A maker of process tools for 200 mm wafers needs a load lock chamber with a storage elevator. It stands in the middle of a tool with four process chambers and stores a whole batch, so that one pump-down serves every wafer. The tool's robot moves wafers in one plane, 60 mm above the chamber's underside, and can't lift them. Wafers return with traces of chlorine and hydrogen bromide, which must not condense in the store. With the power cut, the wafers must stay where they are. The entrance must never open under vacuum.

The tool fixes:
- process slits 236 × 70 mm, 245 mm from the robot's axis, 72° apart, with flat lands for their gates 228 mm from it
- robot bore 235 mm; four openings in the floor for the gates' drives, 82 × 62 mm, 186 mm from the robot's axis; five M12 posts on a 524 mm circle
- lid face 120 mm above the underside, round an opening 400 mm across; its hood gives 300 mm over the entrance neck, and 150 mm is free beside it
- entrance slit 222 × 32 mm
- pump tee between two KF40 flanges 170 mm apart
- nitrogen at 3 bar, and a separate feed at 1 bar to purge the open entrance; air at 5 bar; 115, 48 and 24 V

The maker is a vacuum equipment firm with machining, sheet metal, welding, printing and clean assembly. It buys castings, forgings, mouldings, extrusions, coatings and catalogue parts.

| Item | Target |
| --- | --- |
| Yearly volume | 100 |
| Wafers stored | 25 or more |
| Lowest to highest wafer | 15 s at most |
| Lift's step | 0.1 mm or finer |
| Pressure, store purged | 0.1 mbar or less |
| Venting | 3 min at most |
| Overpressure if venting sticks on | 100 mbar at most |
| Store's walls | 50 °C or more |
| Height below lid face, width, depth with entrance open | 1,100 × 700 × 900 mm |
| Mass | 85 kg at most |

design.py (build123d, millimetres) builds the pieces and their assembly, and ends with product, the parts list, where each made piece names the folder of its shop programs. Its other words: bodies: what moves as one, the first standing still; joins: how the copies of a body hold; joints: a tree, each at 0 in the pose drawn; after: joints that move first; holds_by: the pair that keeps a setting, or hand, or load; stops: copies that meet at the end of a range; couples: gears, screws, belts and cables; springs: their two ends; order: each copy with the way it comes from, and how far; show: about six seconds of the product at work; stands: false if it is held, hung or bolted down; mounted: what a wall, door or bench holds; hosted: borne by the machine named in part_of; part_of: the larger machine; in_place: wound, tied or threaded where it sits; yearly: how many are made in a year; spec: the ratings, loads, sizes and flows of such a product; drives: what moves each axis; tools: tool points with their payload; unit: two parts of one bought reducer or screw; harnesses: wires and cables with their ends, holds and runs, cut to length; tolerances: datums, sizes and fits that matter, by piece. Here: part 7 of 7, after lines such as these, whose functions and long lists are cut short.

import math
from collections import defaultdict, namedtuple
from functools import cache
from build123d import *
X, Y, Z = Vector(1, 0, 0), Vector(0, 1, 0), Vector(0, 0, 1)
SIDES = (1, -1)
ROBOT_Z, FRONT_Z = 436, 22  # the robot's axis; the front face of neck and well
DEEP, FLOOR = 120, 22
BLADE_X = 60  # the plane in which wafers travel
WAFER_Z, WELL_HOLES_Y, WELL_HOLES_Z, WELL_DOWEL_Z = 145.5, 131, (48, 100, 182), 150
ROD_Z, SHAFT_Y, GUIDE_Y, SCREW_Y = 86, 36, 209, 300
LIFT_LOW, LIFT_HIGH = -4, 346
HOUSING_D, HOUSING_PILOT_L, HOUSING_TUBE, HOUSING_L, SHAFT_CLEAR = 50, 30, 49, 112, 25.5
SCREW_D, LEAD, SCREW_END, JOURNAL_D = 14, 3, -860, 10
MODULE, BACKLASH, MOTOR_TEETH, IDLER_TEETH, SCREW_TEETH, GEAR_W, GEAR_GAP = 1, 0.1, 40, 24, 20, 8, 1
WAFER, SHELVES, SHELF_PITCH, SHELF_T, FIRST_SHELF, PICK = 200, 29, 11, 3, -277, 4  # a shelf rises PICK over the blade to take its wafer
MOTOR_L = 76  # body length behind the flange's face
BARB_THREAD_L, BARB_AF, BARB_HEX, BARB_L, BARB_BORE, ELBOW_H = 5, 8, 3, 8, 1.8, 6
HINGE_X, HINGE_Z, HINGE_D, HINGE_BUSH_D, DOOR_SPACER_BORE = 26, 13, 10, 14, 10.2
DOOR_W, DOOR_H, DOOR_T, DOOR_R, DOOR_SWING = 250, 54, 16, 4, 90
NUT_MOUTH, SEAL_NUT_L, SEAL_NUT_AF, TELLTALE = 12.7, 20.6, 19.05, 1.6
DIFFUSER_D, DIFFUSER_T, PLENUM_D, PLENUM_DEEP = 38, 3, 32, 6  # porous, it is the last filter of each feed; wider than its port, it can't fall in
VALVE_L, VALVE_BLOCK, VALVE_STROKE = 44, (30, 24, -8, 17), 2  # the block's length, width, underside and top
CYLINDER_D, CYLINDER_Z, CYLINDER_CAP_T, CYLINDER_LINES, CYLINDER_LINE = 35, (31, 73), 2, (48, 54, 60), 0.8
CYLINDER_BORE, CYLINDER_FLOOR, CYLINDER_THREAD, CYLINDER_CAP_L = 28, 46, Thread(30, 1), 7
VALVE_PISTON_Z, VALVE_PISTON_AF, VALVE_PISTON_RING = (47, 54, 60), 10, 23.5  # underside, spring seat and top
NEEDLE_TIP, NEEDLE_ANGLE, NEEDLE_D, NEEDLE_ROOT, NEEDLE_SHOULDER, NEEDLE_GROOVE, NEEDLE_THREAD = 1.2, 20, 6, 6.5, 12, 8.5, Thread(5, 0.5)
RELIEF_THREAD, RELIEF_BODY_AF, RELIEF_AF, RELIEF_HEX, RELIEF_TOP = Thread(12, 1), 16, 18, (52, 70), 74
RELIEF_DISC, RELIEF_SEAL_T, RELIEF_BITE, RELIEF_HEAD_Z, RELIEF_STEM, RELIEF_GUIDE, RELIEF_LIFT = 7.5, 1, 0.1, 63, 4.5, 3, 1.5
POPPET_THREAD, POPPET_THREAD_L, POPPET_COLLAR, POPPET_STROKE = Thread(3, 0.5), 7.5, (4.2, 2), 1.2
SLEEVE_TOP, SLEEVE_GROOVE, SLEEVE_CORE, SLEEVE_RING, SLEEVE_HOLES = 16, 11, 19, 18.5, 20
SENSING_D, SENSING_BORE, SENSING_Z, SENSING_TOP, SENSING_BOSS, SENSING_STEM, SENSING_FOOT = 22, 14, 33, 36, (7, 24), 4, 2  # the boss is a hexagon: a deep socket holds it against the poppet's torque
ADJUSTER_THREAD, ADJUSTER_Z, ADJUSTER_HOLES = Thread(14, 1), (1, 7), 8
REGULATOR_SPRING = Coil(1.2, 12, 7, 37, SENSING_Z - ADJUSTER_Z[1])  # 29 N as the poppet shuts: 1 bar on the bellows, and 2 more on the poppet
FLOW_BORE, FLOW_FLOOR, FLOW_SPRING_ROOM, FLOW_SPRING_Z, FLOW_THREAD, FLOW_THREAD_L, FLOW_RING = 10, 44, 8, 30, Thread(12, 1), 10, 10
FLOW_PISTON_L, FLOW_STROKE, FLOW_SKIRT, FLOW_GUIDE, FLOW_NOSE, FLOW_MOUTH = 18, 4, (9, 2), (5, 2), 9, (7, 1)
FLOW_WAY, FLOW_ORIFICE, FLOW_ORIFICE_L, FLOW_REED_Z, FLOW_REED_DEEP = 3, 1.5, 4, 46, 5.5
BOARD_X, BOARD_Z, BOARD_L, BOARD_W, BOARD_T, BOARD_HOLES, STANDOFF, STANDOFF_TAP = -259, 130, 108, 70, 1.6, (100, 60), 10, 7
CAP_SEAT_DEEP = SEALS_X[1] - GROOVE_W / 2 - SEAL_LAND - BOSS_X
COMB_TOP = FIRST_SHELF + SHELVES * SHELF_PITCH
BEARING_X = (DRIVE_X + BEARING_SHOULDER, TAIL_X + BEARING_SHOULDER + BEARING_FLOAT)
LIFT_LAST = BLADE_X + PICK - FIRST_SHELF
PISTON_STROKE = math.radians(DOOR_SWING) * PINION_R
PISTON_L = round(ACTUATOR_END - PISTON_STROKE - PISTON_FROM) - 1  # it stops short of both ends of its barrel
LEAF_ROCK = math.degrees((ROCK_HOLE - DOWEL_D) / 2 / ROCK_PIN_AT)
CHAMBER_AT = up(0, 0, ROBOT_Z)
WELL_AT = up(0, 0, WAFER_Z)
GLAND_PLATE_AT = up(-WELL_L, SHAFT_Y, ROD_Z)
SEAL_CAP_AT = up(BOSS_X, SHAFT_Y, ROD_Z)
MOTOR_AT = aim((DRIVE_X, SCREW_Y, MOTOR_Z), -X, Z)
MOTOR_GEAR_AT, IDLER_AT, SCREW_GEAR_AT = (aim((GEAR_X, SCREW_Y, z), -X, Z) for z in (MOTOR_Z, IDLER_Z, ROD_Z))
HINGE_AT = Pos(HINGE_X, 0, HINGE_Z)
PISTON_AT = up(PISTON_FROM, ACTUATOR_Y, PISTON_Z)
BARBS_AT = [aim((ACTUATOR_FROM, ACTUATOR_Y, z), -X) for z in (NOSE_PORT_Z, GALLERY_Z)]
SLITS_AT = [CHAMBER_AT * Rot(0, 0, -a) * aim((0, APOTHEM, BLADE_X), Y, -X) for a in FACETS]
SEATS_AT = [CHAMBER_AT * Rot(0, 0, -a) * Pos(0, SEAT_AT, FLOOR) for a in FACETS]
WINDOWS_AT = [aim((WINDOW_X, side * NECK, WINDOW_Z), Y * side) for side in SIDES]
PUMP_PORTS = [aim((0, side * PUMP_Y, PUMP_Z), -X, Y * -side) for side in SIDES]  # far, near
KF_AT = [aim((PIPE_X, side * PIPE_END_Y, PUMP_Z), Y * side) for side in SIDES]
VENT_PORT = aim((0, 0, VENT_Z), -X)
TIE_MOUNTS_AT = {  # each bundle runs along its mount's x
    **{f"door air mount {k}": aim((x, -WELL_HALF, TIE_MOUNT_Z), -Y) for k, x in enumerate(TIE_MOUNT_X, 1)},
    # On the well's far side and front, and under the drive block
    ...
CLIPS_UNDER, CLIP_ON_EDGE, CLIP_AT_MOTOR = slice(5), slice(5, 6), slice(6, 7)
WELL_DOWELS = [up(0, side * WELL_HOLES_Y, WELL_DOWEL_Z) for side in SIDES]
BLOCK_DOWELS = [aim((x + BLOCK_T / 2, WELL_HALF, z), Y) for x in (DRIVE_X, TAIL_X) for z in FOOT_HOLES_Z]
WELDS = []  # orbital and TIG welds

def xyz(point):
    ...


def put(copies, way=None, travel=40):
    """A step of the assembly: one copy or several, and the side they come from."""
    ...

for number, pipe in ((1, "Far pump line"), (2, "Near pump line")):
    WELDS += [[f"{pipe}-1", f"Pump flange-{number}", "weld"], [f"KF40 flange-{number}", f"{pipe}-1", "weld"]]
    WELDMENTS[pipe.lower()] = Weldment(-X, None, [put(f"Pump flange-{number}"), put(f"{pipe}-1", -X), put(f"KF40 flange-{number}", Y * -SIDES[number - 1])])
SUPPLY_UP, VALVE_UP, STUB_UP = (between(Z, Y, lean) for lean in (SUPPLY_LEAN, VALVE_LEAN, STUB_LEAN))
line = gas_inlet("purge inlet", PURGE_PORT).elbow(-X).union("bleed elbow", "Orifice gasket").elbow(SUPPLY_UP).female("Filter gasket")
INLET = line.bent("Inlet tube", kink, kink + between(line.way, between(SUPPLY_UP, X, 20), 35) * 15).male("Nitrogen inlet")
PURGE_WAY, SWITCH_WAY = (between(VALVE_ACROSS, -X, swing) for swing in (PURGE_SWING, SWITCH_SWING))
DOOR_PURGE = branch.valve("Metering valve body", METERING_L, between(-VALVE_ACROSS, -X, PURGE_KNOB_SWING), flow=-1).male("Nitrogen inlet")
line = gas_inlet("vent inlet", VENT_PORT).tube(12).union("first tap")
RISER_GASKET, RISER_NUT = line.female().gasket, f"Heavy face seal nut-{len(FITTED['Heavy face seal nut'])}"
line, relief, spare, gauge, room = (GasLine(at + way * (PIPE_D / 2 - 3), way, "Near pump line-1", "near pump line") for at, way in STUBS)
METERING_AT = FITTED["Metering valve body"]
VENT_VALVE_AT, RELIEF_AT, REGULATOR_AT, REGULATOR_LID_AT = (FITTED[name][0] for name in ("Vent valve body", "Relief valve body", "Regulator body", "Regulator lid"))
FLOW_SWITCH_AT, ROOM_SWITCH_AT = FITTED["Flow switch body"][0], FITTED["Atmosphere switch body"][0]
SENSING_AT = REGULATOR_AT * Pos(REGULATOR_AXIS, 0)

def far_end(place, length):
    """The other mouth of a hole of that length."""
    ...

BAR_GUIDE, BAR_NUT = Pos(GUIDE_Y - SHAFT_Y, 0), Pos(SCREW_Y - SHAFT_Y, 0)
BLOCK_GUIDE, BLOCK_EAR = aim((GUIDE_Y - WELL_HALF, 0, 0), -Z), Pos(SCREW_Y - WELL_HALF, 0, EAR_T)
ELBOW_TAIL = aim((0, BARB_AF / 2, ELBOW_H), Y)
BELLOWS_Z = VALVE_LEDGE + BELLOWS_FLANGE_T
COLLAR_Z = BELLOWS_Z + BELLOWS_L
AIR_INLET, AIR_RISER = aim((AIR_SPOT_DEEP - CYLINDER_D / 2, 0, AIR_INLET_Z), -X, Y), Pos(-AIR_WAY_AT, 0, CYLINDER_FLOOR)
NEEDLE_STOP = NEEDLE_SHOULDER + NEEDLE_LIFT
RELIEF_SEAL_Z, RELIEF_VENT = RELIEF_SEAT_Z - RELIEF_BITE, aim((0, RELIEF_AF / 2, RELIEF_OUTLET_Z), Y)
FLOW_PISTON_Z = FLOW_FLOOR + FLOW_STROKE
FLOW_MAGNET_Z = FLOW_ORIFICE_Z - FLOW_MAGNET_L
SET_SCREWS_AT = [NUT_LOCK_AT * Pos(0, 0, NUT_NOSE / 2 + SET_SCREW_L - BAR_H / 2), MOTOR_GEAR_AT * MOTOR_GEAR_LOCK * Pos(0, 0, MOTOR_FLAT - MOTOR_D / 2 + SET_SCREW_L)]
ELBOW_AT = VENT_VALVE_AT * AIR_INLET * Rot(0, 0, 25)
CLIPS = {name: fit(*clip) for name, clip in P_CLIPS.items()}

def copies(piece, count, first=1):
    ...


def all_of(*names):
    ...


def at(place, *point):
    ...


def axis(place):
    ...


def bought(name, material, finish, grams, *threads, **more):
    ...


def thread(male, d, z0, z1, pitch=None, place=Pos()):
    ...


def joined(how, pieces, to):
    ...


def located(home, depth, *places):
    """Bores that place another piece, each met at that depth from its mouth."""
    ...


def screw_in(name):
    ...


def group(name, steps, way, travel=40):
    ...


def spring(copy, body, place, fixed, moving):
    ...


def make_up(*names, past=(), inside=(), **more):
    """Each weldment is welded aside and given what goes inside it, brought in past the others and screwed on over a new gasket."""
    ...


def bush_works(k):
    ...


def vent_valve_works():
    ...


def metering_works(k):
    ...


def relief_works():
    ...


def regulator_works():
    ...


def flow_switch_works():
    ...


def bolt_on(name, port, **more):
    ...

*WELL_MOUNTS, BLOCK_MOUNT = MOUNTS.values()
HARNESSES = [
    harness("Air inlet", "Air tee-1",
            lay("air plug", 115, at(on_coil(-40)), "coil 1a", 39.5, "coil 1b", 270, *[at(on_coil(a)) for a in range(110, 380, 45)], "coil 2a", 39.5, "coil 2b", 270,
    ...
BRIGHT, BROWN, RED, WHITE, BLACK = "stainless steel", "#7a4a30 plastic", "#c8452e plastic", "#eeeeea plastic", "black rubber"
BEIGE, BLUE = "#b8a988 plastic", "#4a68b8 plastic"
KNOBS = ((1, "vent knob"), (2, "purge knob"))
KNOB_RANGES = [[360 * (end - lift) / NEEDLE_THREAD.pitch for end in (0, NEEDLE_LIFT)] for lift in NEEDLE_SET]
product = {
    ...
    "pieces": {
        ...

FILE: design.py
        "Standoff": bought("male-female hexagon standoff M3 x 10 + 6", "brass", "nickel", 2, thread(True, 3, 0, -6), thread(False, 3, STANDOFF, STANDOFF - 6)),
        "Control plug": bought("Micro-Fit 2x6 free plug with gold crimp pins, 24 V 5 A", "nylon", WHITE, 3),
        "Gauge plug": bought("Micro-Fit 2x4 free plug with gold crimp pins, 24 V 5 A", "nylon", WHITE, 2),
        "Motor plug": bought("Mini-Fit 2x2 free plug with crimp pins, 48 V 9 A", "nylon", BLUE, 3),
        "Heater plug": bought("Mini-Fit 1x3 free plug with high-current crimp pins and leading earth, 250 V 10 A", "nylon", WHITE, 3),
    },
    "bodies": {
        "frame": ["Chamber body-1"],
        "carriage": ["Lift shaft-1", "Vented hub dowel-1", "Rack base-1", *copies("Rack comb", 2), *copies("Rack tie", 2), "End bar-1", "Shaft cap-1", *copies("Clocking screw", 2),
                     "Guide rod-1", "Stop disc-1", "Stop pad-1", "Lead nut-1", "Set screw-1", "Grease nipple-3",
                     *all_of("Vented hub screw", "Vented comb screw", "Vented tie screw", "Shaft screw", "Guide rod screw", "Stop disc screw")],
        "screw": ["Lead screw-1", *copies("Bearing inner ring", 2), "Bearing spacer-1", "Bearing sleeve-1", *copies("Lock nut", 2), "Driven gear-1", "Cross pin-4"],
        "idler": ["Idler gear-1"],
        "rotor": ["Stepper motor shaft-1", "Motor gear-1", "Set screw-2"],
        "door": ["Door shaft-1", *copies("Door arm", 2), *copies("Door spacer", 2), *copies("Cross pin", 3), "Door pinion-1"],
        "door leaf": ["Entrance door-1", "Door O-ring-1", *copies("Dowel", 4, 9)],
        "piston": ["Actuator piston-1", "Piston nose O-ring-1", "Piston O-ring-1", *copies("Piston magnet", 2)],
        "vent stem": ["Vent valve stem-1", "Vent valve tip-1", "Vent valve piston-1", "Vent piston O-ring-1"],
        **{name: [f"{piece}-{k}" for piece in ("Metering needle", "Needle O-ring", "Metering knob", "Knob set screw")] for k, name in KNOBS},
        "relief poppet": ["Relief poppet-1", "Relief seal-1"],
        "regulator poppet": ["Regulator piston-1", "Regulator poppet-1"],
        "flow piston": ["Flow piston-1", "Flow magnet-1", "Flow orifice-1"],
    },
    "joins": [
        *WELDS,
        # These O-rings are stretched over their groove's inner wall by hand
        *joined("press", [*copies("Slit O-ring", 4), *copies("Valve seat O-ring", 4), "Robot O-ring-1"], "Chamber body-1"),
        *joined("press", ["Well O-ring-1", "Lid O-ring-1"], ["Elevator well-1", "Top plate-1"]),
        ["Door O-ring-1", "Entrance door-1", "press"],  # through the narrow mouth of its dovetail
        *joined("press", copies("Dowel", 6), "Elevator well-1"),
        *joined("glue", ["Heater mat-1", *WELL_MOUNTS], "Elevator well-1"),
        [BLOCK_MOUNT, "Bearing block-1", "glue"],
        *joined("press", copies("Shaft bush", 2), "Seal cap-1"),
        *joined("press", copies("Pivot bush", 2), copies("Pivot block", 2)),
        *joined("press", copies("Cross pin", 3), "Door shaft-1"),
        *joined("press", copies("Diffuser", 2), copies("Gas flange", 2)),
        *joined("press", copies("Dowel", 2, 7), "Bearing block-1"),
        *joined("press", copies("Dowel", 4, 9), "Entrance door-1"),
        ["Vented hub dowel-1", "Lift shaft-1", "press"],
        ["Cross pin-4", "Lead screw-1", "press"],
        ["Idler stud-1", "Motor plate-1", "press"],
        ["Vent valve tip-1", "Vent valve stem-1", "press"],
        ["Vent bellows-1", "Bellows flange-1", "weld"],  # micro-plasma; its other end is welded to the stem, which is another body
        ["Regulator bellows-1", "Regulator sleeve-1", "weld"],  # likewise, and to the piston
        ["Regulator seat-1", "Regulator body-1", "press"],
        ["Relief seal-1", "Relief poppet-1", "glue"],
        ["Shaft wiper-1", "Seal cap-1", "press"],  # drawn at its bore's size; its case comes 0.1 to 0.2 over
        ["Circlip-1", "Bearing block-1", "snap"],
        ["Stop pad-1", "Stop disc-1", "glue"],
        *joined("glue", copies("Piston magnet", 2), "Actuator piston-1"),
        *joined("glue", copies("Door reed switch", 2), copies("Reed carrier", 2)),
        ["Flow reed switch-1", "Flow switch body-1", "glue"],
        ["Flow orifice-1", "Flow piston-1", "press"],
        *joined("press", copies("Crimp receptacle", 2), "Atmosphere switch body-1"),  # pushed on by hand, they grip the tabs by their spring
    ],
    "joints": [
        {"name": "lift", "type": "slide", "on": "frame", "moves": "carriage", "at": at(SEAL_CAP_AT), "axis": [1, 0, 0], "range": [LIFT_LOW, LIFT_HIGH]},
        {"name": "lead screw", "type": "hinge", "on": "frame", "moves": "screw", "at": [BEARING_X[0], SCREW_Y, ROD_Z], "axis": [-1, 0, 0]},
        {"name": "idler", "type": "hinge", "on": "frame", "moves": "idler", "at": at(IDLER_AT), "axis": [-1, 0, 0]},
        {"name": "motor", "type": "hinge", "on": "frame", "moves": "rotor", "at": at(MOTOR_AT), "axis": [-1, 0, 0]},
        {"name": "door", "type": "hinge", "on": "frame", "moves": "door", "at": at(HINGE_AT), "axis": [0, 1, 0], "range": [0, DOOR_SWING]},
        {"name": "door leaf", "type": "hinge", "on": "door", "moves": "door leaf", "at": [BLADE_X, 0, HINGE_Z], "axis": [0, 1, 0], "range": [-LEAF_ROCK, LEAF_ROCK],
         "after": {"door piston": PISTON_STROKE}, "holds_by": "load"},  # balanced on its dowels; only its seat turns it
        {"name": "door piston", "type": "slide", "on": "frame", "moves": "piston", "at": at(PISTON_AT), "axis": [1, 0, 0], "range": [0, PISTON_STROKE]},
        {"name": "vent valve", "type": "slide", "on": "frame", "moves": "vent stem", "at": at(VENT_VALVE_AT, 0, 0, CYLINDER_FLOOR), "axis": axis(VENT_VALVE_AT), "range": [0, VALVE_STROKE]},
        *[{"name": name, "type": "screw", "on": "frame", "moves": name, "at": at(place, 0, 0, NEEDLE_STOP), "axis": axis(place), "pitch": NEEDLE_THREAD.pitch, "range": turns,
           "holds_by": [f"Needle O-ring-{k}", f"Metering bonnet-{k}"]} for (k, name), place, turns in zip(KNOBS, METERING_AT, KNOB_RANGES)],
        {"name": "relief valve", "type": "slide", "on": "frame", "moves": "relief poppet", "at": at(RELIEF_AT, 0, 0, RELIEF_HEX[1]), "axis": axis(RELIEF_AT),
         "range": [0, RELIEF_LIFT], "holds_by": "load"},
        {"name": "regulator", "type": "slide", "on": "frame", "moves": "regulator poppet", "at": at(SENSING_AT, 0, 0, ADJUSTER_Z[1]), "axis": axis(SENSING_AT),
         "range": [-POPPET_STROKE, 0], "holds_by": "load"},
        {"name": "flow piston", "type": "slide", "on": "frame", "moves": "flow piston", "at": at(FLOW_SWITCH_AT, 0, 0, FLOW_MAGNET_Z), "axis": axis(FLOW_SWITCH_AT),
         "range": [-FLOW_STROKE, 0], "holds_by": "load"},
    ],
    "stops": [
        {"joint": "lift", "at": LIFT_LOW, "between": ["Stop pad-1", "Bearing block-2"]},
        {"joint": "lift", "at": LIFT_HIGH, "between": ["End bar-1", "Buffer rubber-1"]},
        {"joint": "door piston", "at": 0, "between": ["Entrance door-1", "Chamber body-1"]},  # drawn as under vacuum, metal to metal; vented, its ring holds it 0.6 off
        {"joint": "door piston", "at": PISTON_STROKE, "between": ["Door arm-1", "Chamber body-1"]},
        *[{"joint": "door leaf", "at": side * LEAF_ROCK, "between": ["Dowel-11", "Door arm-1"]} for side in SIDES],
        {"joint": "vent valve", "at": 0, "between": ["Vent valve tip-1", "Vent valve body-1"]},
        {"joint": "vent valve", "at": VALVE_STROKE, "between": ["Vent valve stem-1", "Vent valve bonnet-1"]},
        *[{"joint": name, "at": end, "between": [f"Metering needle-{k}", f"{piece}-{k}"]}
          for (k, name), turns in zip(KNOBS, KNOB_RANGES) for end, piece in zip(turns, ("Metering valve body", "Metering bonnet"))],
        {"joint": "relief valve", "at": 0, "between": ["Relief seal-1", "Relief valve body-1"]},
        {"joint": "relief valve", "at": RELIEF_LIFT, "between": ["Relief poppet-1", "Relief valve cap-1"]},
        {"joint": "regulator", "at": -POPPET_STROKE, "between": ["Regulator poppet-1", "Regulator seat-1"]},
        {"joint": "regulator", "at": 0, "between": ["Regulator piston-1", "Regulator body-1"]},
        {"joint": "flow piston", "at": -FLOW_STROKE, "between": ["Flow piston-1", "Flow switch body-1"]},
        {"joint": "flow piston", "at": 0, "between": ["Flow piston-1", "Flow switch inlet-1"]},
    ],
    "springs": [
        spring("Vent valve spring-1", "vent stem", VENT_VALVE_AT, CYLINDER_Z[1], VALVE_PISTON_Z[1]),
        spring("Vent bellows-1", "vent stem", VENT_VALVE_AT, BELLOWS_Z, COLLAR_Z),  # a seal without preload that follows the stem
        spring("Relief spring-1", "relief poppet", RELIEF_AT, RELIEF_HEX[1], RELIEF_HEAD_Z),
        spring("Regulator spring-1", "regulator poppet", SENSING_AT, ADJUSTER_Z[1], ADJUSTER_Z[1] + REGULATOR_SPRING.fitted),
        spring("Regulator bellows-1", "regulator poppet", SENSING_AT, SLEEVE_TOP, SENSING_Z),  # likewise a seal
        spring("Flow spring-1", "flow piston", FLOW_SWITCH_AT, FLOW_SPRING_Z, FLOW_PISTON_Z),
    ],
    "couples": [
        # The first three are counted back from the lift; the power runs from the motor through idler and screw
        {"follows": "lead screw", "drive": "lift", "ratio": 360 / LEAD, "between": ["Lead screw-1", "Lead nut-1"], "unit": True},
        {"follows": "idler", "drive": "lead screw", "ratio": -SCREW_TEETH / IDLER_TEETH, "between": ["Idler gear-1", "Driven gear-1"]},
        {"follows": "motor", "drive": "idler", "ratio": -IDLER_TEETH / MOTOR_TEETH, "between": ["Motor gear-1", "Idler gear-1"]},
        {"follows": "door", "drive": "door piston", "ratio": DOOR_SWING / PISTON_STROKE, "between": ["Door pinion-1", "Actuator piston-1"]},
    ],
    "drives": [
        # 0.95 N m at 300 rpm, halved by the gears, on a lead of 3 at 33%; the screw locks itself. Upright, full and vented, the rack needs 155 N: 90 of weight,
        # 60 in the seals and 5 in the shaft's ball bushes, which take the 35 N m of the nut's offset with 470 N each
        {"joint": "lift", "by": ["Stepper motor case-1", "Stepper motor shaft-1"], "rated": 330, "peak": 630, "speed": 30, "brake": False},
        # 5 bar on the piston's nose of 28, less friction; shutting, its face of 30 presses the leaf on with 140 N, which holds 140 mbar
        {"joint": "door piston", "by": ["Actuator body-1", "Actuator piston-1"], "rated": 260, "peak": 305, "speed": 25, "brake": False},
        # 5 bar under the piston of 28, less its rod and friction; the spring takes 145 N of it
        {"joint": "vent valve", "by": ["Vent valve cylinder-1", "Vent valve piston-1"], "rated": 260, "peak": 290, "speed": 50, "brake": False},
    ],
    "tools": [{"on": "Rack base-1", "at": [(FIRST_SHELF + COMB_TOP) / 2, 0, WAFER_Z], "payload_kg": 1.6}],  # 29 wafers
    "harnesses": HARNESSES,
    "order": [
        put("Chamber body-1"),
        *[put(ring, axis(place)) for ring, place in zip(copies("Slit O-ring", 4), SLITS_AT)],
        *[put(f"{piece}-{k}", axis(place)) for k, place in enumerate(WINDOWS_AT, 1) for piece in ("Window O-ring", "Sensor window", "Window cushion", "Window retainer")],
        *group("well", [put("Elevator well-1"), put("Well O-ring-1", X), put(copies("Dowel", 2), X), put(copies("Dowel", 4, 3), Y), put("Heater mat-1", Z)], -X),
        put(all_of("Well screw"), X, DEEP + 20),
        *[put([mount for mount, place in zip(WELL_MOUNTS, TIE_MOUNTS_AT.values()) if Plane(place).z_dir == way], way) for way in (-Y, Y, -Z)],

        put("Gland O-ring-1", -X), put("Gland plate-1", -X), screw_in("Gland plate screw"), put("Gland O-ring-2", -X),
        *group("seal housing", [put("Seal housing-1"), put("Shaft O-ring-2", X), put("Shaft O-ring-1", X)], -X, HOUSING_L + 10),
        screw_in("Housing screw"),
        *group("seal cap", [put("Seal cap-1"), put("Shaft bush-2", X, 50), put("Shaft bush-1", -X, 50), put("Shaft wiper-1", -X)], -X, CAP_SEAT_DEEP + 10), screw_in("Seal cap screw"),
        *group("lift shaft", [put("Lift shaft-1"), put("Vented hub dowel-1", X)], -X, 170),
        *group("rack", [put("Rack base-1"), put(copies("Rack comb", 2), X), screw_in("Vented comb screw"), put(copies("Rack tie", 2), X), screw_in("Vented tie screw")], X, 460),
        screw_in("Vented hub screw"),

        *group("drive block", [put("Bearing block-1"), *bush_works(1), put(["Bearing inner ring-1", "Bearing outer ring-1"], X), put("Circlip-1", X),
                               put(copies("Dowel", 2, 7), -X)], Y),
        *group("tail block", [put("Bearing block-2"), *bush_works(2)], Y), screw_in("Block screw"),
        *group("motor", [put("Motor plate-1"), *group("idler", [put("Idler stud-1"), put("Idler gear-1", X)], -X),
                         put([f"Stepper motor {part}-1" for part in ("case", "stator", "shaft")], X), put(all_of("Motor screw"), X, MOTOR_L + 15),
                         put("Motor gear-1", -X), put("Set screw-2", axis(SET_SCREWS_AT[1]))], -X, 80),
        screw_in("Motor plate screw"),
        *group("lead screw", [put("Lead screw-1"), put("Driven gear-1", X, 280), put("Cross pin-4", Z)], -X, 280),
        put("Bearing sleeve-1", X, 250), put(["Bearing inner ring-2", "Bearing outer ring-2"], X), put("Bearing spacer-1", X), put("Lock nut-1", X), put("Lock nut-2", X),
        put("Gear guard-1", -X, 490), screw_in("Gear guard screw"),
        *group("guide rod", [put("Guide rod-1"), put("Stop pad-1", X), put("Stop disc-1", X), screw_in("Stop disc screw")], X, 720),
        *group("end bar", [put("End bar-1"), put("Lead nut-1", X)], -X, 70),
        put("Shaft cap-1", -X), screw_in("Shaft screw"), put(all_of("Guide rod screw"), -X, 60), put(["Set screw-1", *copies("Clocking screw", 2)], -Z), put(copies("Grease nipple", 3), -Z),
        *group("stop arm", [put("Stop arm-1"), put(["Buffer stud-1", "Buffer rubber-1"], -X), put("Limit sensor-1", -Z), put("Sensor nut-1", Z), put("Sensor nut-2", -Z)], -Z, 70),
        screw_in("Stop arm screw"),
        *group("sensor bracket", [put("Sensor bracket-1"), put(["Limit sensor-2", "Home sensor-1"], -Z), put(["Sensor nut-3", "Sensor nut-5"], Z), put(["Sensor nut-4", "Sensor nut-6"], -Z)], -Z),
        screw_in("Bracket screw"),

        *group("door", [put("Entrance door-1"), put("Door O-ring-1", Z),
                        *[step for k, side in enumerate(SIDES, 1) for step in (put([f"Dowel-{8 + k}", f"Dowel-{10 + k}"], Y * side), put(f"Door arm-{k}", Y * side))],
                        put("Door shaft-1", Y, 330), put(copies("Cross pin", 2), -Z),
                        *[step for k, side in enumerate(SIDES, 1) for step in (
                            put(f"Door spacer-{k}", Y * side, 90), *group(f"pivot {k}", [put(f"Pivot block-{k}"), put(f"Pivot bush-{k}", Y)], Y * side, 50))],
                        put("Door pinion-1", -Y), put("Cross pin-3", -Z)], -Z),
        screw_in("Pivot screw"),
        *group("actuator", [put("Actuator body-1"), put(copies("Hose barb", 2), -X),
                            *[step for k in (1, 2) for step in group(f"reed {k}", [put(f"Reed carrier-{k}"), put(f"Door reed switch-{k}", Z)], -Z)],
                            put(copies("Carrier washer", 2), -Z), screw_in("Carrier screw"),
                            *group("piston", [put("Actuator piston-1"), put(copies("Piston magnet", 2), -Z), put("Piston nose O-ring-1", -X), put("Piston O-ring-1", X)], X, 130),
                            put("Actuator gasket-1", X), put("Actuator cap-1", X), screw_in("Actuator cap screw")], -Y),
        screw_in("Actuator screw"),

        *bolt_on("purge inlet", 4),
        *make_up("bleed elbow"), *make_up("regulator stick", inside=regulator_works()),

        *make_up("regulator lid", inside=[put("Regulator lid O-ring-1", -SUPPLY_UP)]), screw_in("Regulator lid screw"),
        *make_up("supply arm", "supply end", "filter"), *make_up("valve stick", inside=metering_works(1) + vent_valve_works()),
        *make_up("filtered tap plug", "door purge arm"), *make_up("flow switch", inside=flow_switch_works()),
        *make_up("door purge valve", inside=[*metering_works(2), put("Flow switch O-ring-1", -VALVE_UP)]),
        *bolt_on("vent inlet", 3),
        *make_up("first tap", "first tap cap", "second tap", "second tap cap"),
        put(RISER_GASKET, -X, 15), *make_up("vent riser", aside={RISER_NUT: [NUT_MOUTH + 1, 0, 0]}),
        *bolt_on("near pump line", 2, past=[-Y * 200], inside=make_up("atmosphere switch")),
        *make_up("relief valve", inside=relief_works()), *make_up("spare port cap", "gauge", "manifold bend"),
        *make_up("gauge manifold", inside=make_up("manifold cap")), *make_up("absolute switch", "leak test plug", "tap cap"),
        *bolt_on("far pump line", 1),

        put("Front plate-1", -Z), screw_in("Front plate screw"),
        put(copies("Standoff", 4), Y), put("Interconnect board-1", Y), screw_in("Board screw"),
        put(copies("Pilot spacer", 2), Y),
        *group("pilots", [put("Pilot valves-1"), put([*copies("Hose barb", 3, 3), "Supply barb-1"], Z, 15), put(copies("Exhaust throttle", 2), -Z, 15)], Y), screw_in("Pilot screw"),
        put(BLOCK_MOUNT, -Z),
        put(["Air plug-1", "Air tee-1", "Tube plug-1"], Z), {"put": copies("Coil tie", 2), "in_place": "tied"},
        put("Heater plug-1", Z), put("Earth tag-1", Y), put("Earth washer-1", Y), screw_in("Earth screw"), put(copies("Cord clamp", 2), Y), screw_in("Cord clamp screw"),
        put(["Control plug-1", "Gauge plug-1", "Motor plug-1"], Z), put(copies("Crimp receptacle", 2), SWITCH_WAY, 10),
        *[put([f"Lead clamp-{k}", f"Wire clamp-{k}"], Y, 20) for k in (1, 2)], screw_in("Clamp screw"),
        *[put(pieces[clips], way, 20) for clips, way in ((CLIPS_UNDER, -Z), (CLIP_ON_EDGE, Y), (CLIP_AT_MOTOR, X))
          for pieces in (list(CLIPS.values()), copies("Clip washer", len(CLIPS)), all_of("Clip screw"))],
        {"put": ["Board cover-1"], "path": [xyz(Y * 25), xyz(Z * 20), xyz(Y * 60)]}, screw_in("Cover screw"),
        put([*copies("Valve seat O-ring", 4), "Robot O-ring-1", "Top plate O-ring-1"], X, DEEP), put("Top plate-1", X), screw_in("Top plate screw"), put("Lid O-ring-1", X),
    ],
    "show": [
        {"move": {"vent valve": VALVE_STROKE, "vent knob": 360, "regulator": -POPPET_STROKE / 2}, "seconds": 0.5},
        {"move": {"door piston": PISTON_STROKE, "purge knob": 180, "flow piston": -FLOW_STROKE}, "seconds": 0.8},
        {"move": {"lift": LIFT_LAST}, "seconds": 2.2},
        {"move": {"door piston": 0, "vent valve": 0, "flow piston": 0}, "seconds": 0.8},
        {"move": {"lift": 0}, "seconds": 2},
    ],
    "tolerances": {
        "Chamber body": located(CHAMBER_AT, 4, WELL_DOWELS[0]),
        "Elevator well": located(WELL_AT, -4, *WELL_DOWELS, *BLOCK_DOWELS, far_end(GLAND_PLATE_AT, 0)),
        "Bearing block": located(Pos(), -4, BLOCK_GUIDE * Pos(0, 0, -10), BLOCK_EAR * Pos(0, 0, -6)),
        "End bar": located(Pos(), -4, Pos(), BAR_GUIDE),
    },
    "stands": False,
    "mounted": ["Chamber body-1"],
    "spec": {
        "size": [992, None, 726],  # the width depends on where the leads lie
        "grams": 76000,
        "mates": [*[[f"KF40 flange-{k}", "KF40 flange", at(place), xyz(-Plane(place).z_dir)] for k, place in enumerate(KF_AT, 1)],
                  *[[end.last, "face seal 1/4 male", xyz(end.at), xyz(end.way)] for end in (INLET, DOOR_PURGE)],
                  ["Chamber body-1", "slit 200 low", [BLADE_X, 0, FRONT_Z], [0, 0, -1]],
                  *[["Chamber body-1", "slit 200", at(place), axis(place)] for place in SLITS_AT],
                  ["Chamber body-1", "robot seat 235", at(CHAMBER_AT), [-1, 0, 0]],
                  ["Chamber body-1", "slit valve seat", at(SEATS_AT[0]), [1, 0, 0]],  # one of four alike
                  ["Top plate-1", "lid face", at(CHAMBER_AT, 0, 0, DEEP), [1, 0, 0]]],
        "vacuum": ["Chamber body-1", "Top plate-1", "Elevator well-1", "Gland plate-1", "Seal housing-1", "Entrance door-1", *copies("Sensor window", 2), "Far pump line-1", "Near pump line-1",
                   *copies("Pump flange", 2), *copies("KF40 flange", 2), *copies("Gas flange", 2)],
        "mbar": 0.02,  # with the bleed valve shut; 0.06 while it bleeds
        "bake_c": 70,
        "wetted": ["Chamber body-1", "Top plate-1", "Elevator well-1", "Lift shaft-1", "Rack base-1", *copies("Rack comb", 2), *copies("Rack tie", 2), *copies("Gas flange", 2), *copies("Diffuser", 2),
                   "Entrance door-1", "Gland plate-1", "Seal housing-1", *copies("Sensor window", 2)],  # and the inside of every line and valve
        "meets": ["N2"],  # and room air, and the traces of process gas that come back with the wafers
        "bar": 3,
        "wafer": WAFER,
        "range_c": [20, 70],
        "volts": 115,
        "watts": 295,
        "hot": {"Heater mat-1": 70},
        "flows": [{"of": "nitrogen", "bar": 3, "in": xyz(INLET.at - INLET.way * 3), "out": at(VENT_PORT, 0, 0, PLENUM_DEEP - 1.5),
                   "open": {"vent valve": VALVE_STROKE, "vent knob": KNOB_RANGES[0][1]}, "shut": {"vent valve": 0, "vent knob": KNOB_RANGES[0][1]}, "bore": 2},
                  {"of": "nitrogen", "bar": 1, "in": xyz(DOOR_PURGE.at - DOOR_PURGE.way * 3), "out": at(VENT_PORT, 0, 0, PLENUM_DEEP - 1.5),
                   "open": {"purge knob": KNOB_RANGES[1][1]}, "shut": {"purge knob": KNOB_RANGES[1][0]}, "bore": FLOW_ORIFICE},
                  {"of": "nitrogen", "bar": 0.07, "in": at(RELIEF_AT, 0, 0, 3), "out": at(RELIEF_AT * RELIEF_VENT, 0, 0, -2), "open": {"relief valve": RELIEF_LIFT}, "shut": {"relief valve": 0}},
                  {"of": "air", "bar": 5, "in": at(ELBOW_AT * ELBOW_TAIL, 0, 0, BARB_L - 2), "out": at(VENT_VALVE_AT * AIR_RISER, 0, 0, 0.3), "bore": 1.5},
                  {"of": "air", "bar": 5, "in": at(BARBS_AT[0], 0, 0, 9), "out": at(PISTON_AT, 0, 0, -1.5), "bore": 1.5},
                  {"of": "air", "bar": 5, "in": at(BARBS_AT[1], 0, 0, 9), "out": at(PISTON_AT, 0, 0, PISTON_L + 5), "bore": 1.5},
                  *[{"of": "air", "bar": 1, "in": at(port, 0, 0, 2), "out": at(flange, 0, 0, 4), "bore": 30} for port, flange in zip(PUMP_PORTS, KF_AT)]],  # sucked: the 1 bar is outside
    },
}
